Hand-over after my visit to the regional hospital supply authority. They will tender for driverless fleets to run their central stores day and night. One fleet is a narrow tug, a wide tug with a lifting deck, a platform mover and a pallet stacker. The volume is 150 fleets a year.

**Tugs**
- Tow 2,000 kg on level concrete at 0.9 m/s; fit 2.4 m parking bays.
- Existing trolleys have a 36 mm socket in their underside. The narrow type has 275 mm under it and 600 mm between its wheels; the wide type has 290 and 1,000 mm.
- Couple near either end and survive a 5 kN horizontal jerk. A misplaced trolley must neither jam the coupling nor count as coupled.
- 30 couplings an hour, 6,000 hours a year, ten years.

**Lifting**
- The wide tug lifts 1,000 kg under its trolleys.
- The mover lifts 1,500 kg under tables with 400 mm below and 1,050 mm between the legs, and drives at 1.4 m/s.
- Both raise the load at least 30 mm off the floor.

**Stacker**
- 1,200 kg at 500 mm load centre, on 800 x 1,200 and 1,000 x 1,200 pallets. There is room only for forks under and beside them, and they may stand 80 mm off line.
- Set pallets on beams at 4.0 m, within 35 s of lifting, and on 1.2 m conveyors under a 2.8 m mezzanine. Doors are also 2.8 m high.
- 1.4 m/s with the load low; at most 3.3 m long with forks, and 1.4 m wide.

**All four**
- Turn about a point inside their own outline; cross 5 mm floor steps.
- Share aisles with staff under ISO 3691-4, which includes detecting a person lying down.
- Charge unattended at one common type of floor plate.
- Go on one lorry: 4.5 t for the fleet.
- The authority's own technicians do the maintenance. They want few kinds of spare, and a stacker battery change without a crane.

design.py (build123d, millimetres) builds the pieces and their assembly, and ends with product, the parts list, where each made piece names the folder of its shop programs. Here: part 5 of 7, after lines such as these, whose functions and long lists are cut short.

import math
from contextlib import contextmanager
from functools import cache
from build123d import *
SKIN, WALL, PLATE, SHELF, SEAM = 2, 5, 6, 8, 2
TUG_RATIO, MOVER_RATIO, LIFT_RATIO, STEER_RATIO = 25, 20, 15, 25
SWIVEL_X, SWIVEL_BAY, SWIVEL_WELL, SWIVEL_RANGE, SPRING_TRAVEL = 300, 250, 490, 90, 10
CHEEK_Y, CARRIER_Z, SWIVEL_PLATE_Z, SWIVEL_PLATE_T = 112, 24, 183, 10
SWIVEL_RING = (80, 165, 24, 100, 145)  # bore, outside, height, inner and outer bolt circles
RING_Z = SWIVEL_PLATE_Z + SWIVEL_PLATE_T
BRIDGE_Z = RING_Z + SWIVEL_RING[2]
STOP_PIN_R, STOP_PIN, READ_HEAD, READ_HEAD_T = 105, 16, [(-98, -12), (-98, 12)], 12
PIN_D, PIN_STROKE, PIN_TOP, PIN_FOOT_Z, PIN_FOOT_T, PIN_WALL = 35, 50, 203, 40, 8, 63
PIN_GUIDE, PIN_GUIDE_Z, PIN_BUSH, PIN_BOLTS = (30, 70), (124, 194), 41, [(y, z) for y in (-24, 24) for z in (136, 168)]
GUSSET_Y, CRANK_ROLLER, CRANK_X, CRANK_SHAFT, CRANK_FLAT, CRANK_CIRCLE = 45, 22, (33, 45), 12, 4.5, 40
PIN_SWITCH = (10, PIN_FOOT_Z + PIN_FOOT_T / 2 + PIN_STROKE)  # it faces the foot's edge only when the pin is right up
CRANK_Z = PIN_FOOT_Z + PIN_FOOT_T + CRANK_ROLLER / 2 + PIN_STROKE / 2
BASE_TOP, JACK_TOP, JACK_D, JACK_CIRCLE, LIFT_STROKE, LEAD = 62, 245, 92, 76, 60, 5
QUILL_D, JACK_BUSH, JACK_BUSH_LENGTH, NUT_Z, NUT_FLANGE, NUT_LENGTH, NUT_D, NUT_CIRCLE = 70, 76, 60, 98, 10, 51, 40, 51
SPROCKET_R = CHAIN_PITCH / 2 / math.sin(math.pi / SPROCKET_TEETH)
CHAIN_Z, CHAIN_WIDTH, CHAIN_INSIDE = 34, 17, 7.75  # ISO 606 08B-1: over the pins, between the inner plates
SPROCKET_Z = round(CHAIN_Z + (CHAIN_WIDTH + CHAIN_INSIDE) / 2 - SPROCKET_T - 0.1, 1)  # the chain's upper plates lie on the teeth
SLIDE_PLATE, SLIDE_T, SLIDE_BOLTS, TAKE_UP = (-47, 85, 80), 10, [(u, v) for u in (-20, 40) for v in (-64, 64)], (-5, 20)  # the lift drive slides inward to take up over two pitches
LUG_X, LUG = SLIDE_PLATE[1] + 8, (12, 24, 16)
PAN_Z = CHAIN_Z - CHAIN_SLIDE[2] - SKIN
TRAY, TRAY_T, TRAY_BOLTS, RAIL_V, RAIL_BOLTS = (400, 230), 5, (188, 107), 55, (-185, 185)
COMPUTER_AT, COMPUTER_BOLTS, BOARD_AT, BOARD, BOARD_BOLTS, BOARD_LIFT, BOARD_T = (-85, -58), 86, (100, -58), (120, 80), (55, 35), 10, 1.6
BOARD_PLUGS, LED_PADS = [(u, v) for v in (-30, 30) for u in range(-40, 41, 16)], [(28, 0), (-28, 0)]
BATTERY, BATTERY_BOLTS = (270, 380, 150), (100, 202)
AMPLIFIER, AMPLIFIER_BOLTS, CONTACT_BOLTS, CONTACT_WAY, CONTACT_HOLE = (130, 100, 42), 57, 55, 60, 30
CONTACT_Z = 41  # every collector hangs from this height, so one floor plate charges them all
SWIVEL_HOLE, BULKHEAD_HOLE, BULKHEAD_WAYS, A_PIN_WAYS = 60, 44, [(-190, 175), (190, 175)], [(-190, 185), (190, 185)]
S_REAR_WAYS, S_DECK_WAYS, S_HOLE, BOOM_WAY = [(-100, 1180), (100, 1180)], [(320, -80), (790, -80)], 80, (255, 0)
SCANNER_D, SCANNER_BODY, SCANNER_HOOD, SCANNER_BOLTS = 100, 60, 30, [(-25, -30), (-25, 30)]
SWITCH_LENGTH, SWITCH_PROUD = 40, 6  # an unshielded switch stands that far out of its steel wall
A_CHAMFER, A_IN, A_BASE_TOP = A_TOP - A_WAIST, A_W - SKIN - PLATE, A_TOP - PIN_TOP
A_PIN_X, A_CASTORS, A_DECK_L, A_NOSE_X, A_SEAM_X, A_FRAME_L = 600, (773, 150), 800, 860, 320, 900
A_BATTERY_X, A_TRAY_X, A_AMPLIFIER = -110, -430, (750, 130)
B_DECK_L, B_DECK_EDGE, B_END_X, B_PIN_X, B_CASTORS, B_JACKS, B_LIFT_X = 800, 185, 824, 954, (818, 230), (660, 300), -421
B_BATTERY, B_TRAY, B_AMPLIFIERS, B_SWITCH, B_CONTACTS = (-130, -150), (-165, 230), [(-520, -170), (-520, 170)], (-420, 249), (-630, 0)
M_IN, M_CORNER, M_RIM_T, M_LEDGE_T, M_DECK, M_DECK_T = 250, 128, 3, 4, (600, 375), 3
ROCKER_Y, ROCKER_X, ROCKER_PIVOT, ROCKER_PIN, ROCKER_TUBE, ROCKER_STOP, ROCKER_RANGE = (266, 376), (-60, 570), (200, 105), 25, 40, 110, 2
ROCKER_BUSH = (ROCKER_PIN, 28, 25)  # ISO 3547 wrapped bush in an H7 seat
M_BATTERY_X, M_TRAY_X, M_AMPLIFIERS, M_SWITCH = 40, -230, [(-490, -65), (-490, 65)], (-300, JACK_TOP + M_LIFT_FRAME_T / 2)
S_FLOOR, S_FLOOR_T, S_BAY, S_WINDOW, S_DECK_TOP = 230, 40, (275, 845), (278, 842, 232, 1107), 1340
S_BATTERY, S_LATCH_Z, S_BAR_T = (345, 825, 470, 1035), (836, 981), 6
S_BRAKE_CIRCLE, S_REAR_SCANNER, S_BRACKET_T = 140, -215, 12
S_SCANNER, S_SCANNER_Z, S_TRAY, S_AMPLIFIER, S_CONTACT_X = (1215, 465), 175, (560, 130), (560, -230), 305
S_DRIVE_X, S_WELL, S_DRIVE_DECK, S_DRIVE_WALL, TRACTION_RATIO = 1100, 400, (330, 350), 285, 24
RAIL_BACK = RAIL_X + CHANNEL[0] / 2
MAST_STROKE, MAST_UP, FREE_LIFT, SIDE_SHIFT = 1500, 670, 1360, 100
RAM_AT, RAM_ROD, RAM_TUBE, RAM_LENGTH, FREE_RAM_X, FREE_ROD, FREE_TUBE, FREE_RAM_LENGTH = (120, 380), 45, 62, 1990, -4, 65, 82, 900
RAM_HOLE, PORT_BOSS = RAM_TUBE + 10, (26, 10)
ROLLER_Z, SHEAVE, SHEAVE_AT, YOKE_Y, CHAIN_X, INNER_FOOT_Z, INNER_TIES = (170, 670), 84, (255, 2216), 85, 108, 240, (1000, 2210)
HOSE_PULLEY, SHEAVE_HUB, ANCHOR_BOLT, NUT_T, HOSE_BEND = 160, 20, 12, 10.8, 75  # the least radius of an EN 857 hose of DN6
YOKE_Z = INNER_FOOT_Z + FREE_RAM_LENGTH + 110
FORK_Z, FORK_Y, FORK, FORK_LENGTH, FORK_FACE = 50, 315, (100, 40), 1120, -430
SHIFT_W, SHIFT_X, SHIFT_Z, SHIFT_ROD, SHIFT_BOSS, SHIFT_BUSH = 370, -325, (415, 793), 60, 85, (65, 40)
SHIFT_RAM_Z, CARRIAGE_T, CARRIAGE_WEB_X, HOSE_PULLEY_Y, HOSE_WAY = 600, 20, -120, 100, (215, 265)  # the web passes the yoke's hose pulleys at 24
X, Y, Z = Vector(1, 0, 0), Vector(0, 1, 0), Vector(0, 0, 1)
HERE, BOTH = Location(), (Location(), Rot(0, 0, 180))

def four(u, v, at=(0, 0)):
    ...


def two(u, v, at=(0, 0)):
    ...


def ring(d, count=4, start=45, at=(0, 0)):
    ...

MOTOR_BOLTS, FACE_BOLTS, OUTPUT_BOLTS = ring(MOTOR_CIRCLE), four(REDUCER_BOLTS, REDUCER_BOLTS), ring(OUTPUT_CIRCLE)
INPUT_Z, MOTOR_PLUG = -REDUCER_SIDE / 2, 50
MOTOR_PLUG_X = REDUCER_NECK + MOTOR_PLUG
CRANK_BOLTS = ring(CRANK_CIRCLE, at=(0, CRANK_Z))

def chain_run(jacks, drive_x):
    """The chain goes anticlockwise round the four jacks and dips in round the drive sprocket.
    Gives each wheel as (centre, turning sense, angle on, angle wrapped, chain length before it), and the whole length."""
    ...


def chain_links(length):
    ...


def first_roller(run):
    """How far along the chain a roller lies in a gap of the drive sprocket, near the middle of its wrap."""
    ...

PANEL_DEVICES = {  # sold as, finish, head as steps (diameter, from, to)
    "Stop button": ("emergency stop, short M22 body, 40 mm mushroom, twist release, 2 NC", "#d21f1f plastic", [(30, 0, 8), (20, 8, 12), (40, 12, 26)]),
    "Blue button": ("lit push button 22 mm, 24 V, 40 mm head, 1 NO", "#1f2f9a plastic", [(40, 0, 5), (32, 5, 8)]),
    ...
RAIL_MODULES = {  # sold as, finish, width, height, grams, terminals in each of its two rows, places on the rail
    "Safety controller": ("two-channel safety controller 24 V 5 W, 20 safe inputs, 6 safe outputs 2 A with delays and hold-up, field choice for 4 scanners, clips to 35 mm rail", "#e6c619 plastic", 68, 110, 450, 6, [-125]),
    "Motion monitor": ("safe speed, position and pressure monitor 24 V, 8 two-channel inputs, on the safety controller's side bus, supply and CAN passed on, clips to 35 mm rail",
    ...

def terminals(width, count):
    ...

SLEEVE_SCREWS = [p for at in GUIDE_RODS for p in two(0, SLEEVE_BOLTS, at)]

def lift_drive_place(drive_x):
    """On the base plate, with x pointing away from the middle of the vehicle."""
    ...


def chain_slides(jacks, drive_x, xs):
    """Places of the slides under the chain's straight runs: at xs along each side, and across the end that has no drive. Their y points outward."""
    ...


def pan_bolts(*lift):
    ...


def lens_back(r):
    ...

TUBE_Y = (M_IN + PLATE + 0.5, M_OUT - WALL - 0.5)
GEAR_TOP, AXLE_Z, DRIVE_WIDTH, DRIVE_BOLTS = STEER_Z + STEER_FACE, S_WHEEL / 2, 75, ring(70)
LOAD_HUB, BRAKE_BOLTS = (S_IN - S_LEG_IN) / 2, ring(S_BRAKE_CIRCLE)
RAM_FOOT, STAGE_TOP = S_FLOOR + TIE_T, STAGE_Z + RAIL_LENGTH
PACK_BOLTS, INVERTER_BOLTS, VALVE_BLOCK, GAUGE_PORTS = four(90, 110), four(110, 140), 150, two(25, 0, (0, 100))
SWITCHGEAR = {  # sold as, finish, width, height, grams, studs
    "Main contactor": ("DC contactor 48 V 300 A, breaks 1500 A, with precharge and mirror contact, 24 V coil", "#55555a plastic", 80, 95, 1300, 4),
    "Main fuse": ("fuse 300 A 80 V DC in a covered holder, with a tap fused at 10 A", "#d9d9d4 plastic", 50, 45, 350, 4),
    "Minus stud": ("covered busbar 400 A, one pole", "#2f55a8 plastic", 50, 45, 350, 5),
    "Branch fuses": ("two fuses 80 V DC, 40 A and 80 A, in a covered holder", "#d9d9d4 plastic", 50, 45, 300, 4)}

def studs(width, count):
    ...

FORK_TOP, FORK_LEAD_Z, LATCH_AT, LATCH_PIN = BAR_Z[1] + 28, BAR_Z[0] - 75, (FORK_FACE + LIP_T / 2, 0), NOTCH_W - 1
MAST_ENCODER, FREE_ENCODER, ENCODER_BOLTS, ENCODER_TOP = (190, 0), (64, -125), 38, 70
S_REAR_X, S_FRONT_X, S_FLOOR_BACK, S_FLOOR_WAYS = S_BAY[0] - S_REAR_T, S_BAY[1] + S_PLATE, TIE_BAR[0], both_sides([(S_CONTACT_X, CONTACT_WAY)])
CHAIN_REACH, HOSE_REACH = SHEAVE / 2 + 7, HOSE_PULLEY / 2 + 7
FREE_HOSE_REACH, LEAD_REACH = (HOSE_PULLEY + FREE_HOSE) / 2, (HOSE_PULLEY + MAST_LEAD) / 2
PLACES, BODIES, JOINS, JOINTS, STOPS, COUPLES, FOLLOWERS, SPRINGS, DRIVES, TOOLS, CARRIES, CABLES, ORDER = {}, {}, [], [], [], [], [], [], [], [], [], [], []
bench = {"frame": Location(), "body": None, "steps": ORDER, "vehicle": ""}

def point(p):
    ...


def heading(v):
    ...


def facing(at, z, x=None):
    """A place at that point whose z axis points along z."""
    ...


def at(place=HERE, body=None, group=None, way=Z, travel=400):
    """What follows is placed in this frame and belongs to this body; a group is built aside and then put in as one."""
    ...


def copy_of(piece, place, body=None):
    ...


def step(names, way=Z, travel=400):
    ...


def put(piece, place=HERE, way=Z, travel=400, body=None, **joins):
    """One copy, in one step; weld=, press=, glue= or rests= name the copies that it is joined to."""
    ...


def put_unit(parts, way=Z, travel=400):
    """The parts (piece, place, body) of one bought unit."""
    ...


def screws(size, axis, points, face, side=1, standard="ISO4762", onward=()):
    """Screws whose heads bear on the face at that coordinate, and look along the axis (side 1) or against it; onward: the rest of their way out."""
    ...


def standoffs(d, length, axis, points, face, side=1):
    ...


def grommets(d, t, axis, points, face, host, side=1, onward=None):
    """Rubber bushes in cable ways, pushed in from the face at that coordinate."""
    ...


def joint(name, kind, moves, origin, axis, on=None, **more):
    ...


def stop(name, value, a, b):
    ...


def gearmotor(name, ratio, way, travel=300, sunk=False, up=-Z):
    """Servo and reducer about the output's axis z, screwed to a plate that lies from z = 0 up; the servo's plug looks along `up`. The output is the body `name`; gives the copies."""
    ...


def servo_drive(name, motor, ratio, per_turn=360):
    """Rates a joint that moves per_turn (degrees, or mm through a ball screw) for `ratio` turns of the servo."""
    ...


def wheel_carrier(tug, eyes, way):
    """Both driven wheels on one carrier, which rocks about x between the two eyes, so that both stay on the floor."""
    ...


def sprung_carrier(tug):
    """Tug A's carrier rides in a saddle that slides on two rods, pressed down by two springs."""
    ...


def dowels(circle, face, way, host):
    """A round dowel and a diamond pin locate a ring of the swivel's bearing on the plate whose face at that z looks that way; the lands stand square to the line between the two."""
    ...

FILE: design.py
def swivel_drive(tug, bridge, t, blocks, sprung):
    """Two driven wheels under a slewing ring; they steer it by their difference in speed, so the swivel has no drive of its own."""
    frame, swivel = bench["body"], f"{tug} swivel"
    grommets(SWIVEL_HOLE, t, "z", [(0, 0)], BRIDGE_Z + t, bridge)
    with at(Pos(0, 0, BRIDGE_Z)):
        put("Swivel read head", way=-Z)
        screws("M4x16", "z", READ_HEAD, t)
    dowels(SWIVEL_RING[3], BRIDGE_Z, -Z, bridge)
    with at(group="swivel drive", way=-Z, body=swivel):
        plate = put("Swivel plate" if sprung else "Hanger plate")
        hangers = [] if sprung else [put("Pendulum hanger", turn, -Z, weld=plate) for turn in BOTH]
        grommets(SWIVEL_HOLE, SWIVEL_PLATE_T, "z", [(0, 0)], RING_Z, plate)
        dowels(SWIVEL_RING[4], RING_Z, Z, plate)
        outer, _ = put_unit([("Swivel outer ring", Pos(0, 0, RING_Z)), ("Swivel inner ring", Pos(0, 0, RING_Z), frame)], Z, 50)
        screws("M8x25", "z", ring(SWIVEL_RING[4]), SWIVEL_PLATE_Z, -1)
        put("Swivel scale", Pos(0, 0, RING_Z), Z, 50, glue=outer)
        pin = put("Swivel stop pin", Pos(STOP_PIN_R, 0, SWIVEL_PLATE_Z), Z, 50, press=plate)
        if sprung:
            sprung_carrier(tug)
        else:
            wheel_carrier(tug, hangers, -Z)
    screws("M8x25", "z", ring(SWIVEL_RING[3]), BRIDGE_Z + t)
    joint(swivel, "hinge", swivel, (0, 0, RING_Z), Z, range=[-SWIVEL_RANGE, SWIVEL_RANGE])
    for sign, block in blocks.items():
        stop(swivel, sign * SWIVEL_RANGE, pin, block)


def pivot_bushes(along, side, tube):
    """along(y) is the place on a rocker's axis at that y of the mover."""
    for y, way in ((TUBE_Y[0], -1), (TUBE_Y[1] - ROCKER_BUSH[2], 1)):
        put("Rocker bush", along(y), Y * side * way, 40, press=tube)


def pivot_pin(along, side):
    put("Rocker pin", along(0), Y * side, 200)
    with at(along(M_IN - 4)):
        put("Axle washer", HERE, -Z, 20)
        screws("M10x20", "z", [(0, 0)], 0, -1)


def pin_mount(place, base, bulkhead):
    put("Spring peg", place, weld=base)
    for side in (1, -1):
        put("Pin gusset", place * Pos(0, side * GUSSET_Y), weld=[base, bulkhead])


def tow_pin(name, motor_path, screw_path=()):
    """A spring raises the pin; the crank's roller pulls it down by its foot. The tug tows only while the switch in the gusset sees the foot at the top."""
    crank = name + " crank"
    motor = put_unit([("Pin motor case", HERE), ("Pin motor shaft", HERE, crank)], motor_path)
    screws("M5x14", "x", CRANK_BOLTS, PIN_WALL, -1)
    spring = put("Pin spring", travel=250)
    put("Spring washer", Pos(0, 0, PIN_FOOT_Z - 5), travel=250, body=name)
    foot = put("Pin foot", travel=250, body=name)
    with at(body=crank):
        with at(group="crank", way=[-X * 25, Z * 250]):
            put("Pin crank")
            roller = put("Crank roller", facing((CRANK_X[0], 0, CRANK_Z - PIN_STROKE / 2), -X), -X, 30)
            put("Roller nut", facing((CRANK_X[1], 0, CRANK_Z - PIN_STROKE / 2), X), X, 20)
        screws("M5x12", "z", [(sum(CRANK_X) / 2, 0)], CRANK_Z + CRANK_FLAT + 12, 1, "ISO4026")
    with at(group="pin guide", travel=150):
        guide = put("Pin guide")
        put("Pin bush", Pos(0, 0, PIN_GUIDE_Z[0]), -Z, 80, press=guide)
        put("Pin wiper", Pos(0, 0, PIN_GUIDE_Z[1] - 5), Z, 20, press=guide)
    screws("M8x20", "x", PIN_BOLTS, PIN_WALL + PLATE, onward=screw_path)
    with at(body=name):
        put("Tow pin", travel=200)
        screws("M8x25", "z", [(0, 0)], PIN_FOOT_Z - 5, -1)
    with at(facing((PIN_SWITCH[0], -GUSSET_Y - PLATE / 2, PIN_SWITCH[1]), -Y), group="pin switch", way=-Y, travel=20):
        put("Pin switch", Pos(0, 0, SWITCH_LENGTH - PLATE + 0.5))
        put("Switch nut", HERE, -Z, 20)
    joint(crank, "hinge", crank, (PIN_WALL, 0, CRANK_Z), X, range=[0, 180])
    joint(name, "slide", name, (0, 0, PIN_GUIDE_Z[1]), Z, range=[0, PIN_STROKE])
    FOLLOWERS.append({"joint": name, "between": [foot, roller], "toward": 1})
    SPRINGS.append({"copy": spring, "from": [bench["body"], point((0, 0, 0))], "to": [name, point((0, 0, PIN_FOOT_Z))]})
    DRIVES.append({"joint": crank, "by": motor, "rated": 6, "peak": 12, "speed": 120, "brake": True})


def tension_lugs(drive_x, base):
    for _, y in SLIDE_BOLTS[:2]:
        put("Tension lug", lift_drive_place(drive_x) * Pos(0, y), weld=base)


def jacks(lift, chain, pan, size, drive_x, slides):
    """Four ball-screw jacks on one chain, which lies on slides in a pan; their quills belong to the body `lift`. Gives the first housing."""
    (run, length), drive = chain_run(size, drive_x), lift + " sprocket"
    pitch, wheels = length / chain_links(length), []
    for centre, sense, start, wrap, before in run:
        if sense < 0:
            with at(lift_drive_place(drive_x)):
                with at(group="lift drive"):
                    put("Slide plate")
                    with at(facing((0, 0, SLIDE_T), -Z, X)):
                        motor = gearmotor(drive, LIFT_RATIO, -Z, sunk=True)
                screws("M8x16", "z", SLIDE_BOLTS, SLIDE_T)
                screws("M8x40", "x", [(y, LUG[2] / 2) for _, y in SLIDE_BOLTS[:2]], SLIDE_PLATE[1] + 40, 1, "ISO4026")
            with at(Pos(drive_x, 0, SPROCKET_Z), body=drive):
                driver = put("Drive sprocket", HERE, -Z, 60)
                screws("M8x30", "z", OUTPUT_BOLTS, 0, -1, "ISO7380")
            joint(drive, "hinge", drive, (drive_x, 0, BASE_TOP), -Z)
            continue
        to_roller = math.remainder(first_roller(run) - before - wrap / 2 * SPROCKET_R, pitch)
        spindle, turn = f"{lift} screw {len(wheels) + 1}", Rot(0, 0, math.degrees(start + wrap / 2 + to_roller / SPROCKET_R))
        with at(Pos(centre)):
            with at(group="jack"):
                housing = put("Jack housing")
                outer, _ = put_unit([("Jack bearing outer ring", Pos(0, 0, BASE_TOP)), ("Jack bearing inner ring", Pos(0, 0, BASE_TOP), spindle)], -Z, 30)
                JOINS.append([outer, housing, "press"])
                put("Jack bush", Pos(0, 0, JACK_TOP - JACK_BUSH_LENGTH - 10), Z, 80, press=housing)
                with at(group="spindle", body=lift, travel=220):
                    screw, nut = put_unit([("Ball screw", turn, spindle), ("Ball nut", HERE)])
                    put("Jack quill", travel=120)
                    screws("M6x20", "z", ring(NUT_CIRCLE), NUT_Z, -1)
                with at(turn):
                    put("Jack key", HERE, X, 50, spindle)
            screws("M6x16", "z", ring(JACK_CIRCLE), BASE_TOP - PLATE, -1, "ISO10642")
            with at(Pos(0, 0, SPROCKET_Z) * turn, body=spindle):
                sprocket = put("Jack sprocket", HERE, -Z, 60)
                put("Rod washer", Pos(0, 0, -4), -Z, 40)
                screws("M8x16", "z", [(0, 0)], -4, -1, "ISO7380")
            joint(spindle, "hinge", spindle, (0, 0, BASE_TOP), -Z)
        wheels.append((spindle, sprocket, screw, nut, housing))
    belt = put(chain, Pos(0, 0, CHAIN_Z + CHAIN_WIDTH / 2), "wound")  # laid round the sprockets and closed with a connecting link
    bolts = pan_bolts(size, drive_x, slides)
    standoffs(5, round(BASE_TOP - PLATE - CHAIN_Z), "z", bolts, BASE_TOP - PLATE, -1)
    step([copy_of("Chain slide", place) for place in chain_slides(size, drive_x, slides)], -Z, 60)
    put(pan, way=-Z, travel=80)
    screws("M5x16", "z", bolts, PAN_Z, -1, "ISO7380")
    joint(lift, "slide", lift, (*size, JACK_TOP), Z, range=[0, LIFT_STROKE])
    first, first_sprocket, screw, nut, housing = wheels[0]
    COUPLES.append({"follows": first, "drive": lift, "ratio": 360 / LEAD, "between": [screw, nut], "unit": True})
    for spindle, sprocket, *_ in wheels[1:]:
        COUPLES.append({"follows": spindle, "drive": first, "between": [sprocket, first_sprocket], "belt": belt})
    COUPLES.append({"follows": drive, "drive": first, "between": [driver, first_sprocket], "belt": belt, "crossed": True})
    stop(lift, LIFT_STROKE, nut, screw)
    servo_drive(lift, motor, LIFT_RATIO, LEAD)
    return housing


def tray(place, over_contacts=False, without=("Ethernet switch",)):
    with at(place):
        with at(group="tray"):
            plate = put("Tray")
            if over_contacts:
                grommets(CONTACT_HOLE, TRAY_T + PLATE, "z", [(CONTACT_WAY, 0)], TRAY_T, plate)
            with at(Pos(0, RAIL_V, TRAY_T)):
                rail = put("Top-hat rail", travel=30)
                screws("M4x5", "z", [(u, 0) for u in RAIL_BOLTS], 1, 1, "ISO7380")
                for piece, (*_, places) in RAIL_MODULES.items():
                    for u in [] if piece in without else places:
                        put(piece, Pos(u, 0), Z, 130, snap=rail)
            put("Computer", Pos(*COMPUTER_AT, TRAY_T), Z, 130)
            screws("M4x8", "z", two(COMPUTER_BOLTS, 0, COMPUTER_AT), TRAY_T + 4)
            standoffs(3, BOARD_LIFT, "z", four(*BOARD_BOLTS, BOARD_AT), TRAY_T)
            put("Distribution board", Pos(*BOARD_AT, TRAY_T + BOARD_LIFT), Z, 130)
            screws("M3x6", "z", four(*BOARD_BOLTS, BOARD_AT), TRAY_T + BOARD_LIFT + BOARD_T)
        screws("M5x10", "z", four(*TRAY_BOLTS), TRAY_T)


def battery(place):
    with at(place):
        put("Battery")
        screws("M6x10", "z", four(*BATTERY_BOLTS), 4)


def amplifier(place, way=Z):
    with at(place):
        put("Amplifier", way=way)
        screws("M5x10", "z", two(AMPLIFIER_BOLTS, 0), 4)


def charging_contacts(x, y, under=CONTACT_Z):
    if under > CONTACT_Z:
        standoffs(5, under - CONTACT_Z, "z", two(CONTACT_BOLTS, 0, (x, y)), under, -1)
    with at(facing((x, y, CONTACT_Z), -Z, X)):
        put("Charging contacts", travel=100)
        screws("M5x10", "z", two(CONTACT_BOLTS, 0), WALL)


def scanner(place, shelf, way=X):
    with at(place):
        put("Scanner", way=way, travel=200)
        screws("M5x20" if shelf > SHELF else "M5x16" if shelf > WALL else "M5x14", "z", SCANNER_BOLTS, shelf)


def light(lens, place, back, cover, way=-X):
    """A lens that looks along +x, with its LED board, glued into a cover."""
    with at(place):
        with at(group="light", way=way, travel=30):
            put("LED board", facing((back - BOARD_T, 0, 0), X, Y), -X, 10, glue=(name := put(lens)))
        JOINS.append([name, cover, "glue"])


def corner_lights(lens, length, width, r, z, cover):
    for side in (1, -1):
        light(lens, Pos(length - r, side * (width - r), z) * Rot(0, 0, side * 45), lens_back(r), cover)


@contextmanager
def vehicle(name, stand):
    bench.update(vehicle=name, earlier={piece: len(places) for piece, places in PLACES.items()})
    with at(Pos(*stand[:2]) * Rot(0, 0, stand[2]), body=f"{name} frame", group=name, travel=600):
        BODIES.setdefault(bench["body"], [])
        yield


# ---------------------------------------------------------------- cables, hoses and chains

def row(points, way):
    return [(p, way) for p in points]


STAGES = {"mast lift": MAST_UP, "inner stage": 2 * MAST_UP, "free lift ram": 2 * MAST_UP + FREE_LIFT / 2, "free lift": 2 * MAST_UP + FREE_LIFT}
RAISED = {**STAGES, "side shift": STAGES["free lift"]}
PLUGS = {  # where leads leave each piece, and which way; each new lead takes the next one
    **dict.fromkeys([*PANEL_DEVICES, "Small display", "Amber lamp"], row([(5, 0, -32), (-5, 0, -32)], -Z)),
    **{name: row([(*p, 0.65 * height - 6) for p in terminals(width, count)], Z) for name, (_, _, width, height, _, count, _) in RAIL_MODULES.items()},
    **{name: row([(*p, height + 8) for p in studs(width, count)], Z) for name, (_, _, width, height, _, count) in SWITCHGEAR.items()},
    "Antenna": row([(0, 0, 0)], -Z),
    "Spot lamp": row([(0, 0, -16)], -Z),
    "LED board": row([(*p, 0) for p in LED_PADS], -Z),
    "Distribution board": row([(*p, BOARD_T) for p in BOARD_PLUGS], Z),
    "Computer": row([(u, -25, 55) for u in (50, 25, 0, -25, -50)], Z),
    "Amplifier": row([(u, v, AMPLIFIER[2]) for v in range(-40, 41, 20) for u in (-45, 45)], Z) + row([(0, AMPLIFIER[1] / 2, AMPLIFIER[2] / 2)], Y),
    "Battery": row([(-100, v, BATTERY[2] + 8) for v in (120, 160)] + [(-100, 80, BATTERY[2])], Z),
    "Charging contacts": row([(u, -45, 5) for u in (5, -5)], -Y),
    "Scanner": row([(5 - SCANNER_D / 2, v, -SCANNER_BODY / 2) for v in (-5, 5)], -X),
    "Servo case": row([(54, 0, -MOTOR_PLUG)], X),
    "Pin motor case": row([(PIN_WALL + PLATE + u, 0, CRANK_Z + 23) for u in (70, 85, 100)], Z),
    "Swivel read head": row([(-106, 0, -READ_HEAD_T / 2)], -X),
    **dict.fromkeys(["Limit switch", "Pin switch"], row([(0, 0, 6)], Z)),
    "Truck battery": row([(S_BATTERY[0] + u, 95 - S_BATTERY[2], S_BATTERY[3] + 25) for u in (50, 85, 115)], Z),
    "Inverter": row([(u, v, 92) for v in (100, -100) for u in (-60, -20, 20, 60)] + [(0, 0, 80)], Z),
    "Power pack": row([(0, 330, 110)], Y) + row([(0, 0, 240)], Z) + row([(VALVE_BLOCK / 2, v, w) for v in (25, -25) for w in (50, 100, 150)], X),
    "Pressure sensor": row([(0, 0, 62)], Z),
    "Traction motor case": row([(-95, v, 205) for v in (-15, 15)], -X),
    "Load wheel brake": row([(S_BRAKE_CIRCLE / 2, 0, -LOAD_HUB)], -Z),
    "Touch display": row([(u, 0, 0) for u in (-5, 5)], -Z),
    "Height encoder": row([(0, v, ENCODER_TOP) for v in (-10, 10)], Z),
    "Carriage box": row([(u, 25, 15) for u in (-55, -40, -20, 0, 20, 40)], Y) + row([(0, 0, 30)], Z),
    "Fork": row([(FORK_FACE, 0, FORK_LEAD_Z)], X),
    "Mast ram barrel": row([(RAM_TUBE / 2 + PORT_BOSS[1], 0, 100)], X),
    "Free lift barrel": row([(FREE_TUBE / 2 + PORT_BOSS[1], 0, 100)], X),
    "Shift barrel": row([(SHIFT_X + 25, y, SHIFT_RAM_Z) for y in (150, -60, -90)], X)}
RED, ORANGE, YELLOW, GREEN, GREY, STEEL = "red rubber", "orange rubber", "yellow rubber", "green rubber", "grey rubber", "grey steel"
A_TRAY_PLACE, M_TRAY_PLACE = Pos(A_TRAY_X, 0, A_BASE_TOP) * Rot(0, 0, 90), Pos(M_TRAY_X, 0, BASE_TOP) * Rot(0, 0, 90)
B_TRAY_PLACE, S_TRAY_PLACE = Pos(*B_TRAY, BASE_TOP), Pos(*S_TRAY, S_DECK_TOP)
A_PIN_PLACES, B_PIN_PLACES = [turn * Pos(A_PIN_X, 0, A_BASE_TOP) for turn in BOTH], [turn * Pos(B_PIN_X, 0, BASE_TOP) * BOTH[1] for turn in BOTH]
taken = []


def plug(name):
    """The next free plug of a piece of this vehicle ("Scanner", or "Scanner 2" for its second copy): its body, its point and a point just outside."""
    piece, k = (name.rpartition(" ")[0], int(name.split()[-1])) if name[-1].isdigit() else (name, 1)
    k += bench["earlier"].get(piece, 0)
    origin, way = PLUGS[piece][taken.count(copy := f"{piece}-{k}")]
    taken.append(copy)
    body, place = next(body for body, names in BODIES.items() if copy in names), bench["frame"].inverse() * PLACES[piece][k - 1]
    return [(body, *(place * Pos(Vector(origin) + way * out)).position) for out in (0, 12)]


def cable(d, *route, finish="black rubber", bend=None):
    """Straight runs through plugs and points (x, y, z) of the frame or (body, x, y, z), with bends of three diameters or of `bend`, less where a run is short; a plug on the way starts a new lead."""
    stop_at = next((k for k, item in enumerate(route) if k and isinstance(item, str)), len(route) - 1)
    corners = []
    for k, item in enumerate(route[:stop_at + 1]):
        corners += plug(item)[::-1 if k else 1] if isinstance(item, str) else [item if len(item) > 3 else (bench["body"], *item)]
    for end, stub, onward, item in ((0, 1, 2, route[0]), (-1, -2, -3, route[stop_at])):  # a lead that runs straight on from its plug has that whole run for its first bend
        if isinstance(item, str) and len(corners) > 2 and (Vector(corners[stub][1:]) - corners[end][1:]).get_angle(Vector(corners[onward][1:]) - corners[end][1:]) < 10:
            del corners[stub]
    line, through = [Vector(c[1:]) for c in corners], []
    for k, ((body, *_), p) in enumerate(zip(corners, line)):
        ends = (max(k - 1, 0), min(k + 1, len(line) - 1))
        legs = [line[j] - p for j in ends]
        back = min(bend or 3 * d, *((0.9 if j in (0, len(line) - 1) and len(line) > 2 else 0.49) * leg.length for j, leg in zip(ends, legs)))
        through += [[body, point(p + leg.normalized() * back), heading(leg.normalized() * sign)] for leg, sign in zip(legs, (-1, 1)) if leg.length]
    CABLES.append({"d": d, "finish": finish, "through": through})
    if stop_at < len(route) - 1:
        cable(d, *route[stop_at:], finish=finish, bend=bend)


def swivel_way(tug, side, top):
    """From that height above the bridge, down through the slewing ring, where it twists, to a wheel motor."""
    x, carrier, z, plug_x = SWIVEL_X + 12 * side, f"{tug} carrier", SWIVEL_PLATE_Z - 19, SWIVEL_X + MOTOR_PLUG_X * side
    return [(x, 0, top), (carrier, x, 0, z), (carrier, plug_x, 0, z), (carrier, plug_x, side * (CHEEK_Y + INPUT_Z), z), f"Servo case {1 if side > 0 else 2}"]


def rocker_way(side):
    """Through the window of the mover's inner wall, and down onto a wheel motor's plug."""
    y, z = side * (ROCKER_Y[1] + INPUT_Z), 210
    return [(-MOTOR_PLUG_X, side * 115, z), (f"mover {'left' if side > 0 else 'right'} rocker", -MOTOR_PLUG_X, y, z), f"Servo case {1 if side > 0 else 2}"]


def pin_switch_leads(places):
    """From the switch of each tow pin, through its bulkhead, to its motor's driver."""
    (x, z), y, level, plug_x = PIN_SWITCH, -185, 122, PIN_WALL + PLATE + 100
    for k, place in enumerate(places, 1):
        with at(place):
            cable(4, f"Pin switch {k}", (x, -104, z), (x, -104, level), (x, y, level), (plug_x, y, level), (plug_x, 0, level), f"Pin motor case {k}")


def half_turn(reach):
    k = math.tan(math.pi / 8) * reach
    return [(reach, k), (k, reach), (-k, reach), (-reach, k)]


def over_sheave(y, side, reach=CHAIN_REACH, lane=0):
    """Up one side of a sheave of the middle stage and down the other."""
    return [on("mast lift", CHAIN_X + lane, y + side * u, SHEAVE_AT[1] + v) for u, v in half_turn(reach)]


def over_yoke(y, reach=CHAIN_REACH):
    return [on("free lift ram", FREE_RAM_X + u, y, YOKE_Z + v) for u, v in half_turn(reach)]


def on(body, x, y, z):
    """A point of a mast stage, given with the mast closed."""
    return (body, x, y, z + RAISED[body])

def through_bulkhead(side, up):
    """A hose goes straight through a way in the rear bulkhead, that much above its middle."""
    return [(x, side * S_REAR_WAYS[1][0], S_REAR_WAYS[1][1] + up) for x in (S_REAR_X + 160, S_REAR_X - HOSE_BEND)]


def ram_hose(side):
    x, y = S_REAR_X - 15, side * RAM_AT[1]
    return [*through_bulkhead(side, -18), (S_REAR_X - HOSE_BEND, side * S_REAR_WAYS[1][0], 850), (x, y, 560), (x, y, RAM_FOOT + 100), "Mast ram barrel" if side > 0 else "Mast ram barrel 2"]


def up_the_mast(side, lane, foot=1280, reach=LEAD_REACH):
    """From a hose way in the deck, behind the mast to a hose pulley, and down to the inner stage; lane is its place across the pulley."""
    x, y, strand = CHAIN_X + lane, side * (HOSE_WAY[1] + 5 * lane), side * (HOSE_PULLEY_Y - reach)
    return [(HOSE_WAY[0], y, foot), (HOSE_WAY[0], y, 1650 - 5 * lane), (HOSE_WAY[0] - 5, 3 * strand, 1860 - 5 * lane), (x, strand, 2030 - 2 * lane),
            *over_sheave(side * HOSE_PULLEY_Y, -side, reach, lane), on("inner stage", x, side * (HOSE_PULLEY_Y + reach), 380 + 3 * lane)]


def to_carriage(side, lane):
    """Up the inner stage, past its tie, over a hose pulley of the yoke, and down under the carriage's web."""
    y, x = side * (YOKE_Y + 30) + lane, RAIL_BACK - 12
    return [on("inner stage", x, y, 400 + 3 * lane), on("inner stage", x, y, INNER_TIES[0] + 120), on("inner stage", FREE_RAM_X + HOSE_REACH, y, INNER_TIES[0] + 200),
            *over_yoke(y, HOSE_REACH), on("free lift", FREE_RAM_X - HOSE_REACH, y, 290)]


def mast_hose(side, lane, up, reach=HOSE_REACH):
    return [*through_bulkhead(side, up), *up_the_mast(side, lane, S_REAR_WAYS[1][1] + up, reach)]


def shift_hose(lane, up, port):
    y = YOKE_Y + 30 + lane
    return [*mast_hose(1, lane, up), *to_carriage(1, lane), on("free lift", -240, y, 290), on("free lift", -240, (y + port) / 2, 500), on("free lift", -225, port, SHIFT_RAM_Z), "Shift barrel"]


def carriage_lead(lane, plug_y):
    y, x = lane - YOKE_Y - 30, CARRIAGE_WEB_X - CARRIAGE_T - 15
    return [*to_carriage(-1, lane), on("free lift", x, y, 290), on("free lift", x, plug_y, 370), "Carriage box"]


def shift_loop(plug_y, y):
    """From the carriage box, in a loop that takes up the side shift, to the fork frame."""
    x = CARRIAGE_WEB_X - CARRIAGE_T - 15
    return ["Carriage box", on("free lift", x, plug_y, 340), on("free lift", x - 40, plug_y, 220), on("side shift", -300, y, 220), on("side shift", -330, y, FORK_LEAD_Z)]


def traction_loop(y):
    """A loop that hangs above the steering axis takes up its turn."""
    return [(S_DRIVE_X + 40, y, 900), ("stacker steering", S_DRIVE_X - 145, y, 790), ("stacker steering", S_DRIVE_X - 145, y, GEAR_TOP + 205), "Traction motor case"]


def control_cables():
    """On every tray."""
    cable(6, "Converter", (-55, 90, 120), (-55, -90, 120), (60, -90, 120), "Distribution board", finish=GREY)
    cable(6, "Converter", (-35, 90, 130), (-155, 90, 130), "Safety controller", finish=GREY)
    cable(4, "Distribution board", (75, -90, 125), (-140, -90, 125), (-140, 90, 125), "Safety controller", finish=GREY)
    cable(5, "Distribution board", (90, -90, 130), (-85, -90, 130), (-85, 90, 130), "IO module", finish=GREY)
    cable(5, "Distribution board", (110, -90, 105), (110, -55, 105), (-35, -55, 105), (-35, -85, 105), "Computer", finish=GREY)
    cable(5, "Distribution board", (125, -90, 138), (125, -5, 138), (-189, -5, 138), (-189, 90, 138), "Motion monitor", finish=GREY)


def switchgear_cables():
    """On the trays of the tugs and the mover."""
    cable(8, "Fuse holder", (90, 90, 120), (40, 90, 120), "Contactor 2", (65, 90, 130), (-10, 90, 130), "Contactor", finish=RED)
    cable(8, "Fuse holder", (108, 90, 100), (167, 90, 100), "Control fuse", finish=RED)
    cable(4, "Control fuse", (167, 20, 152), (-54, 20, 152), "Converter", finish=RED)
    cable(4, "Minus block", (130, 90, 145), (-35, 90, 145), (-35, 20, 145), "Converter")
    cable(4, "Safety controller", (-130, 90, 105), (15, 90, 105), "Contactor", finish=YELLOW)
    cable(4, "Safety controller", (-120, 90, 120), (-120, 20, 120), (40, 20, 120), "Contactor 2", finish=YELLOW)


def tug_a_cables():
    with at(A_TRAY_PLACE):
        control_cables()
        switchgear_cables()
    cable(8, "Battery", (-210, 120, 240), (-210, 40, 240), (-290, 40, 240), (-290, 90, 240), (-290, 90, 190), (-450, 90, 190), "Fuse holder", finish=RED)
    cable(8, "Contactor", (-450, -10, 185), (-255, -10, 185), (-255, 200, 185), (680, 200, 185), (680, 90, 185), (680, 90, 240), (705, 90, 240), "Amplifier", finish=RED)
    cable(8, "Battery", (-210, 160, 240), (-265, 160, 240), (-265, 160, 155), (-265, 235, 155), (-520, 235, 155), (-520, 145, 155), "Minus block", (-450, 130, 175), (-450, 235, 175),
          (35, 235, 175), (35, 180, 175), (690, 180, 175), (690, 65, 175), (795, 65, 175), (795, 65, 240), (795, 90, 240), "Amplifier")
    cable(4, "Key switch", (685, 70, 180), (685, 175, 180), (530, 175, 180), (530, 145, 180), (530, 145, 210), (55, 145, 210), (55, 145, 240), (55, 80, 240), (-210, 80, 240), "Battery")
    cable(8, "Charging contacts", (-425, 64, 36), (-425, 64, 150), (-450, 108, 150), "Fuse holder", finish=RED)
    cable(8, "Charging contacts", (-435, 64, 36), (-435, 64, 135), (-450, 147, 135), "Minus block")
    cable(9, "Amplifier", (705, 110, 240), (705, 190, 240), (705, 190, 175), (640, 190, 175), (640, 190, 237), (312, 190, 237), *swivel_way("tug A", 1, 237), finish=ORANGE)
    cable(9, "Amplifier", (795, 110, 240), (795, 200, 240), (795, 200, 175), (288, 200, 175), (288, 200, 237), *swivel_way("tug A", -1, 237), finish=ORANGE)
    cable(4, "Safety controller", (-520, -110, 225), (35, -110, 225), (35, -185, 225), (35, -185, 170), (675, -185, 170), (675, -185, 235), (675, 130, 235), (705, 130, 235), "Amplifier",
          (795, 130, 230), (770, 130, 230), (770, 0, 230), (770, 0, 200), (740, 0, 200), "Pin motor case", finish=YELLOW)
    cable(4, "Safety controller", (-520, -95, 145), (-650, -95, 145), (-650, -95, 195), (-650, -180, 195), (-690, -180, 195), (-690, 0, 195), (-740, 0, 195), "Pin motor case 2",
          finish=YELLOW)
    cable(4, "Safety controller", (-450, -155, 180), (-515, -155, 180), (-515, -185, 180), (-900, -185, 180), (-900, -70, 180), "Key switch 2", (-935, -70, 170), (-935, -30, 170),
          (-935, -30, 200), (-935, -60, 200), (-935, -60, 165), (-920, -60, 165), "Stop button 2", (-910, -60, 165), (-675, -60, 165), (-675, -190, 165), (-675, -190, 195),
          (-640, -190, 195), (-640, -190, 225), (30, -190, 225), (30, -190, 165), (655, -190, 165), (655, -190, 195), (685, -190, 195), (685, 60, 195), (685, 60, 165), (920, 60, 165),
          "Stop button", finish=YELLOW)
    cable(5, "Safety controller", (-450, -140, 170), (-450, -195, 170), (810, -195, 170), (810, -5, 170), (810, -5, 120), "Scanner", finish=YELLOW)
    cable(5, "Safety controller", (-450, -130, 180), (-450, -175, 180), (-810, -175, 180), (-810, 5, 180), (-810, 5, 120), "Scanner 2", finish=YELLOW)
    cable(5, "Computer", (-345, -60, 210), (35, -60, 210), (35, -60, 170), (35, -190, 170), (805, -190, 170), (805, 5, 170), (805, 5, 120), "Scanner", finish=GREEN)
    cable(5, "Computer", (-345, -85, 175), (-345, -180, 175), (-810, -180, 175), (-810, -5, 175), (-810, -5, 120), "Scanner 2", finish=GREEN)
    cable(5, "Computer", (-345, -110, 170), (-255, -110, 170), (-255, 195, 170), (675, 195, 170), (675, 195, 235), (675, 150, 235), (705, 150, 235), "Amplifier", finish=GREY)
    cable(5, "Distribution board", (-340, 140, 210), (30, 140, 210), (30, 140, 170), (30, 185, 170), (755, 185, 170), (755, 185, 210), (755, 0, 210), "Pin motor case")
    cable(5, "Distribution board", (-400, 60, 100), (-400, 215, 100), (-645, 215, 100), (-645, 195, 180), (-755, 195, 180), (-755, 195, 210), (-755, 0, 210), "Pin motor case 2")
    cable(4, "Motion monitor", (-520, -180, 175), (-520, -200, 175), (795, -200, 175), (795, -200, 222), (795, 150, 222), "Amplifier", finish=YELLOW)
    cable(4, "Motion monitor", (-520, -172, 215), (-520, 0, 215), (20, 0, 215), (20, 0, 235), (150, 0, 235), (150, 0, 211), "Swivel read head", finish=YELLOW)
    pin_switch_leads(A_PIN_PLACES)
    cable(5, "IO module", (-520, -75, 180), (-250, -75, 180), (-250, 205, 180), (70, 205, 180), (70, 235, 180), (545, 235, 180), (545, 185, 180), (910, 185, 180), (910, 210, 180),
          "LED board", (945, 175, 180), (945, 180, 180), (900, 180, 180), (900, 145, 180), "Sensor 2", (855, 145, 170), (855, 145, 200), (855, 85, 200), (855, 85, 165), (855, -35, 165),
          "Small display", (845, -35, 165), (845, 62, 165), "Green button", (835, 62, 165), (835, 0, 165), (835, 0, 210), (920, 0, 210), (920, 0, 180), "Pilot lamp", (915, 0, 170), (915, 0, 210), (915, -75, 210), (915, -75, 180),
          "Blue button", (930, -75, 170), (930, -145, 170), (930, -145, 210), (900, -145, 210), (900, -145, 180), "Sensor", (895, -145, 170), (895, -145, 215), (945, -145, 215),
          (945, -175, 215), (945, -175, 180), "LED board 2", finish=GREY)
    cable(5, "IO module", (-520, -70, 150), (-655, -70, 150), (-655, -195, 150), (-655, -195, 180), (-910, -195, 180), (-910, -210, 180), "LED board 3", (-945, -175, 180), (-945, -185, 180),
          (-905, -185, 180), (-905, -145, 180), "Sensor 4", (-855, -145, 170), (-855, -145, 200), (-855, -85, 200), (-855, -85, 165), (-855, 35, 165), "Small display 2", (-845, 35, 165),
          (-845, -62, 165), "Green button 2", (-835, -62, 165), (-835, 0, 165), (-835, 0, 210), (-920, 0, 210), (-920, 0, 180), "Pilot lamp 2", (-915, 0, 170), (-915, 0, 210), (-915, 75, 210), (-915, 75, 180), "Blue button 2", (-930, 75, 170),
          (-930, 145, 170), (-930, 145, 210), (-900, 145, 210), (-900, 145, 180), "Sensor 3", (-895, 145, 170), (-895, 145, 215), (-945, 145, 215), (-945, 175, 215), (-945, 175, 180),
          "LED board 4", finish=GREY)


def tug_b_cables():
    with at(B_TRAY_PLACE):
        control_cables()
        switchgear_cables()
    cable(8, "Battery", (-230, -30, 255), (-75, -30, 255), (-75, 250, 255), "Fuse holder", finish=RED)
    cable(8, "Contactor", (-175, 250, 175), (-565, 250, 175), (-565, 130, 175), "Amplifier 2", (-475, 130, 185), (-475, -210, 185), (-565, -210, 185), "Amplifier", finish=RED)
    cable(8, "Battery", (-230, 10, 255), (-230, 60, 255), (-230, 60, 185), (-20, 60, 185), (-20, 320, 185), "Minus block", (-35, 250, 200), (-35, 150, 200), (-565, 150, 200), "Amplifier 2",
          (-475, 150, 195), (-475, -210, 195), "Amplifier")
    cable(4, "Key switch 3", (-990, -25, 220), (-990, -25, 175), (-990, -85, 175), (-695, -85, 175), (-695, -25, 175), (-270, -25, 175), (-270, -70, 175), (-270, -70, 255), (-230, -70, 255),
          "Battery")
    cable(8, "Charging contacts", (-625, 64, 36), (-625, 64, 90), (-57, 64, 90), (-57, 64, 165), (-57, 250, 165), "Fuse holder", finish=RED)
    cable(8, "Charging contacts", (-635, 64, 36), (-635, 64, 100), (-18, 64, 100), (-18, 64, 155), (-18, 250, 155), "Minus block")
    cable(9, "Amplifier 2", (-565, 170, 165), (-565, 60, 165), (35, 60, 165), (35, 0, 165), (35, 0, 250), *swivel_way("tug B", 1, 250), finish=ORANGE)
    cable(9, "Amplifier 2", (-475, 170, 175), (-475, 60, 175), (30, 60, 175), (30, 60, 248), (288, 60, 248), *swivel_way("tug B", -1, 248), finish=ORANGE)
    cable(9, "Amplifier", (-565, -190, 165), (-565, 0, 165), (-625, 0, 165), (-625, 0, 250), (-540, 0, 250), "Servo case 3", finish=ORANGE)
    cable(4, "Safety controller", (-275, 320, 160), (-275, 355, 160), (-535, 355, 160), (-535, 190, 160), (-565, 190, 160), "Amplifier 2", (-475, 190, 160), (-505, 190, 160),
          (-505, -190, 160), (-475, -190, 160), "Amplifier", (-565, -170, 165), (-815, -170, 165), (-815, -170, 210), (-815, 0, 210), "Pin motor case 2", finish=YELLOW)
    cable(4, "Safety controller", (-260, 320, 160), (-260, 355, 160), (-260, 355, 230), (785, 355, 230), (785, 355, 170), (815, 355, 170), (815, 355, 200), (815, 0, 200), "Pin motor case",
          finish=YELLOW)
    cable(4, "Safety controller", (-320, 250, 165), (-870, 250, 165), (-870, 250, 215), "Stop button 4", (-870, 360, 225), (-870, -360, 225), "Stop button 3", (-870, -345, 215),
          (-870, -345, 165), "Key switch 4", finish=YELLOW)
    cable(4, "Safety controller", (-305, 250, 200), (-305, 395, 200), (705, 395, 200), (705, 345, 200), (705, 345, 165), (870, 345, 165), "Key switch 2", (870, 345, 155), (870, 345, 225),
          "Stop button", (870, 355, 215), (870, 355, 255), (870, 385, 255), (990, 385, 255), (990, 25, 255), (990, 25, 220), "Key switch", (990, 25, 210), (990, -30, 210), (990, -30, 245),
          (990, -295, 245), (870, -295, 245), (870, -345, 245), (870, -345, 215), "Stop button 2", finish=YELLOW)
    cable(5, "Safety controller", (-295, 250, 185), (-295, 360, 185), (-295, 360, 230), (790, 360, 230), (790, 360, 175), (860, 360, 175), (860, 390, 175), (900, 390, 175), (900, 300, 175),
          (930, 300, 175), (930, 300, 160), "Scanner", finish=YELLOW)
    cable(5, "Safety controller", (-285, 250, 165), (-285, 225, 165), (-345, 225, 165), (-345, 225, 75), (-345, -240, 75), (-700, -240, 75), (-700, -240, 175), (-930, -240, 175), (-930, -300, 175),
          (-930, -300, 160), "Scanner 2", finish=YELLOW)
    cable(5, "Computer", (-225, 145, 175), (-225, 185, 175), (920, 185, 175), (920, 310, 175), (920, 310, 160), "Scanner", finish=GREEN)
    cable(5, "Computer", (-250, 145, 155), (-250, 115, 155), (-250, 115, 85), (-695, 115, 85), (-695, -240, 85), (-695, -240, 180), (-920, -240, 180), (-920, -310, 180), (-920, -310, 160),
          "Scanner 2", finish=GREEN)
    cable(5, "Computer", (-275, 145, 160), (-275, 210, 160), (-565, 210, 160), "Amplifier 2", (-475, 210, 170), (-445, 210, 170), (-445, -170, 170), (-475, -170, 170), "Amplifier",
          finish=GREY)
    cable(5, "Distribution board", (-25, 140, 115), (35, 140, 115), (35, 140, 185), (35, 185, 185), (800, 185, 185), (800, 0, 185), "Pin motor case")
    cable(5, "Distribution board", (-105, 200, 110), (-105, 50, 110), (-650, 50, 110), (-650, 0, 110), (-650, 0, 185), (-800, 0, 185), "Pin motor case 2")
    cable(4, "Motion monitor", (-345, 320, 165), (-520, 320, 165), (-520, 320, 83), "Amplifier 2", finish=YELLOW)
    cable(4, "Motion monitor", (-337, 320, 183), (-337, 183, 183), (170, 183, 183), ("tug B bogie", 170, 183, 211), ("tug B bogie", 170, 0, 211), "Swivel read head", finish=YELLOW)
    pin_switch_leads(B_PIN_PLACES)
    cable(4, "IO module", (-245, 320, 160), (-245, 370, 160), (-245, 370, 110), (55, 370, 110), (55, -360, 110), (120, -360, 110), (120, -390, 110), (320, -390, 110), (320, -390, 35),
          (350, -390, 35), (350, -360, 35), (350, -360, 44), "Sensor 2", (350, -360, 65), (110, -360, 65), (110, -360, 95), (110, -390, 95), (-570, -390, 95), (-570, -390, 35),
          (-600, -390, 35), (-600, -360, 35), (-600, -360, 44), "Sensor", (-600, -310, 65), (-600, -310, 205), (-505, -310, 205), (-505, -404, 205), (-420, -404, 205), (-420, -404, 249),
          "Limit switch")
    cable(4, "IO module", (-235, 320, 160), (-235, 350, 160), (-235, 350, 95), (-235, 390, 95), (-320, 390, 95), (-320, 390, 35), (-350, 390, 35), (-350, 360, 35), (-350, 360, 44),
          "Sensor 4", (-350, 360, 65), (-110, 360, 65), (-110, 360, 95), (-110, 390, 95), (570, 390, 95), (570, 390, 35), (600, 390, 35), (600, 360, 35), (600, 360, 44), "Sensor 3")
    cable(5, "IO module", (-250, 250, 185), (-250, 365, 185), (-250, 365, 230), (785, 365, 230), (785, 365, 185), (855, 365, 185), (855, 395, 185), (855, 395, 245), (960, 395, 245),
          (960, 380, 245), "LED board", (1000, 340, 245), (990, 340, 245), (990, -25, 245), (990, -25, 220), "Socket", (990, -25, 210), (990, -55, 210), (990, -55, 240), (990, -310, 240),
          (960, -310, 240), (960, -310, 190), "Pilot lamp", (975, -310, 180), (975, -340, 180), (975, -340, 245), (1000, -340, 245), "LED board 2", (960, -380, 245), (985, -380, 245),
          (985, -380, 150), (985, -365, 150), "Spot lamp", finish=GREY)
    cable(5, "IO module", (-245, 250, 165), (-245, 220, 165), (-880, 220, 165), (-880, 220, 245), (-880, -290, 245), (-960, -290, 245), (-960, -380, 245), "LED board 3", (-1000, -340, 245),
          (-990, -340, 245), (-990, 25, 245), (-990, 25, 220), "Socket 2", (-990, 25, 210), (-990, 55, 210), (-990, 55, 240), (-990, 310, 240), (-960, 310, 240), (-960, 310, 190),
          "Pilot lamp 2", (-975, 310, 180), (-975, 340, 180), (-975, 340, 245), (-1000, 340, 245), "LED board 4", (-960, 380, 245), (-985, 380, 245), (-985, 380, 150), (-985, 365, 150),
          "Spot lamp 2", finish=GREY)


def mover_cables():
    with at(M_TRAY_PLACE):
        control_cables()
        switchgear_cables()
    cable(8, "Battery", (-60, 120, 235), (-60, 40, 235), (-250, 40, 235), (-250, 90, 235), "Fuse holder", finish=RED)
    cable(8, "Contactor", (-250, -10, 170), (-330, -10, 170), (-330, -105, 170), (-535, -105, 170), "Amplifier", (-445, -105, 170), (-445, 25, 170), (-535, 25, 170), "Amplifier 2",
          finish=RED)
    cable(8, "Battery", (-60, 160, 235), (-60, 230, 235), (-320, 230, 235), (-320, 145, 235), "Minus block", (-250, 130, 170), (-300, 130, 170), (-300, 25, 170), (-445, 25, 170),
          "Amplifier 2", (-535, 45, 180), (-535, -85, 180), "Amplifier")
    cable(4, "Key switch", (610, 155, 110), (610, 155, 80), (610, 80, 80), (180, 80, 80), (180, 80, 235), (-60, 80, 235), "Battery")
    cable(8, "Charging contacts", (-225, 64, 36), (-225, 64, 165), (-250, 108, 165), "Fuse holder", finish=RED)
    cable(8, "Charging contacts", (-235, 64, 36), (-235, 64, 150), (-250, 147, 150), "Minus block")
    cable(9, "Amplifier 2", (-445, 45, 210), (-445, 115, 210), *rocker_way(1), finish=ORANGE)
    cable(9, "Amplifier 2", (-535, 65, 210), (-535, -115, 210), *rocker_way(-1), finish=ORANGE)
    cable(9, "Amplifier", (-445, -85, 160), (-330, -85, 160), (-330, 0, 160), (-110, 0, 160), (-110, 0, 230), (365, 0, 230), "Servo case 3", finish=ORANGE)
    cable(4, "Safety controller", (-320, -110, 175), (-320, -65, 175), (-320, -65, 145), (-535, -65, 145), "Amplifier", (-445, -65, 145), (-445, 65, 145), "Amplifier 2", finish=YELLOW)
    cable(4, "Safety controller", (-320, -95, 160), (-455, -95, 160), (-455, -95, 110), (-455, -205, 110), (-610, -205, 110), "Stop button 2", (-595, -205, 100), (-595, -205, 70),
          (-595, -155, 70), (-595, -155, 110), "Key switch 3", (-610, -155, 100), (-610, -155, 65), (-610, 375, 65), (-610, 375, 125), (-470, 375, 125), "Key switch 4", finish=YELLOW)
    cable(4, "Safety controller", (-250, -155, 185), (-100, -155, 185), (-100, -155, 140), (-100, 240, 140), (595, 240, 140), (595, 240, 110), (595, 205, 110), "Stop button",
          (610, 205, 100), (610, 205, 70), (610, -305, 70), (610, -305, 155), (610, -385, 155), (470, -385, 155), (470, -385, 125), "Key switch 2", finish=YELLOW)
    cable(5, "Safety controller", (-250, -140, 180), (-100, -140, 180), (-100, 240, 180), (553, 240, 180), (553, 240, 231), (553, 328, 231), "Scanner", finish=YELLOW)
    cable(5, "Safety controller", (-250, -130, 195), (-250, -240, 195), (-553, -240, 195), (-553, -240, 231), (-553, -328, 231), "Scanner 2", finish=YELLOW)
    cable(5, "Computer", (-145, -60, 220), (185, -60, 220), (185, 245, 220), (546, 245, 220), (546, 335, 231), "Scanner", finish=GREEN)
    cable(5, "Computer", (-145, -85, 190), (-145, -245, 190), (-546, -245, 190), (-546, -245, 231), (-546, -335, 231), "Scanner 2", finish=GREEN)
    cable(5, "Computer", (-145, -110, 185), (-330, -110, 185), (-330, -110, 150), (-330, -45, 150), (-535, -45, 150), "Amplifier", (-445, -45, 155), (-505, -45, 155), (-505, 85, 155),
          (-535, 85, 155), "Amplifier 2", finish=GREY)
    cable(4, "IO module", (-320, -75, 165), (-350, -75, 165), (-350, -75, 130), (-350, 245, 130), (-470, 245, 130), (-470, 245, 230), (-470, 335, 230), (-300, 335, 248), "Limit switch")
    cable(4, "Motion monitor", (-320, -180, 205), (-320, 85, 205), (-445, 85, 205), "Amplifier 2", finish=YELLOW)
    cable(5, "IO module", (-320, -70, 165), (-350, -70, 165), (-350, -70, 135), (-350, -240, 135), (615, -240, 135), (615, -240, 105), (615, -370, 105), (630, -370, 105), "LED board 2",
          (590, -410, 105), (590, -410, 110), (590, -260, 110), (590, -260, 80), (590, -205, 80), (590, -205, 110), "Socket", (585, -205, 100), (585, -205, 70), (585, -155, 70),
          (585, -155, 110), "Socket 2", (590, -155, 100), (590, -65, 100), (590, -65, 140), "Blue button", (585, -65, 130), (585, -65, 80), (585, 65, 80), (585, 65, 140), "Blue button 2",
          (605, 65, 130), (605, 95, 130), (645, 95, 130), (645, 410, 130), (590, 410, 130), (590, 410, 105), "LED board", finish=GREY)
    cable(5, "IO module", (-250, -85, 175), (-250, -20, 175), (-340, -20, 175), (-340, -20, 105), (-340, 245, 105), (-615, 245, 105), (-615, 370, 105), (-630, 370, 105), "LED board 5",
          (-590, 410, 105), (-590, 250, 105), (-590, 250, 75), (-590, 205, 75), (-590, 205, 110), "Socket 3", (-585, 205, 100), (-585, 205, 70), (-585, 155, 70), (-585, 155, 110),
          "Socket 4", (-590, 155, 100), (-590, 65, 100), (-590, 65, 140), "Blue button 3", (-585, 65, 130), (-585, 65, 85), (-585, -65, 85), (-585, -65, 140), "Blue button 4",
          (-605, -65, 130), (-605, -95, 130), (-645, -95, 130), (-645, -410, 130), (-590, -410, 130), (-590, -410, 105), "LED board 4", finish=GREY)
    cable(4, "IO module", (-250, -75, 180), (-575, -75, 180), (-575, -30, 180), (-575, -30, 240), "LED board 6", (-605, 30, 240), (-605, 240, 240), (-605, 240, 210), (580, 240, 210),
          (580, 240, 240), (610, 240, 240), (610, 30, 240), "LED board 3", finish=GREY)
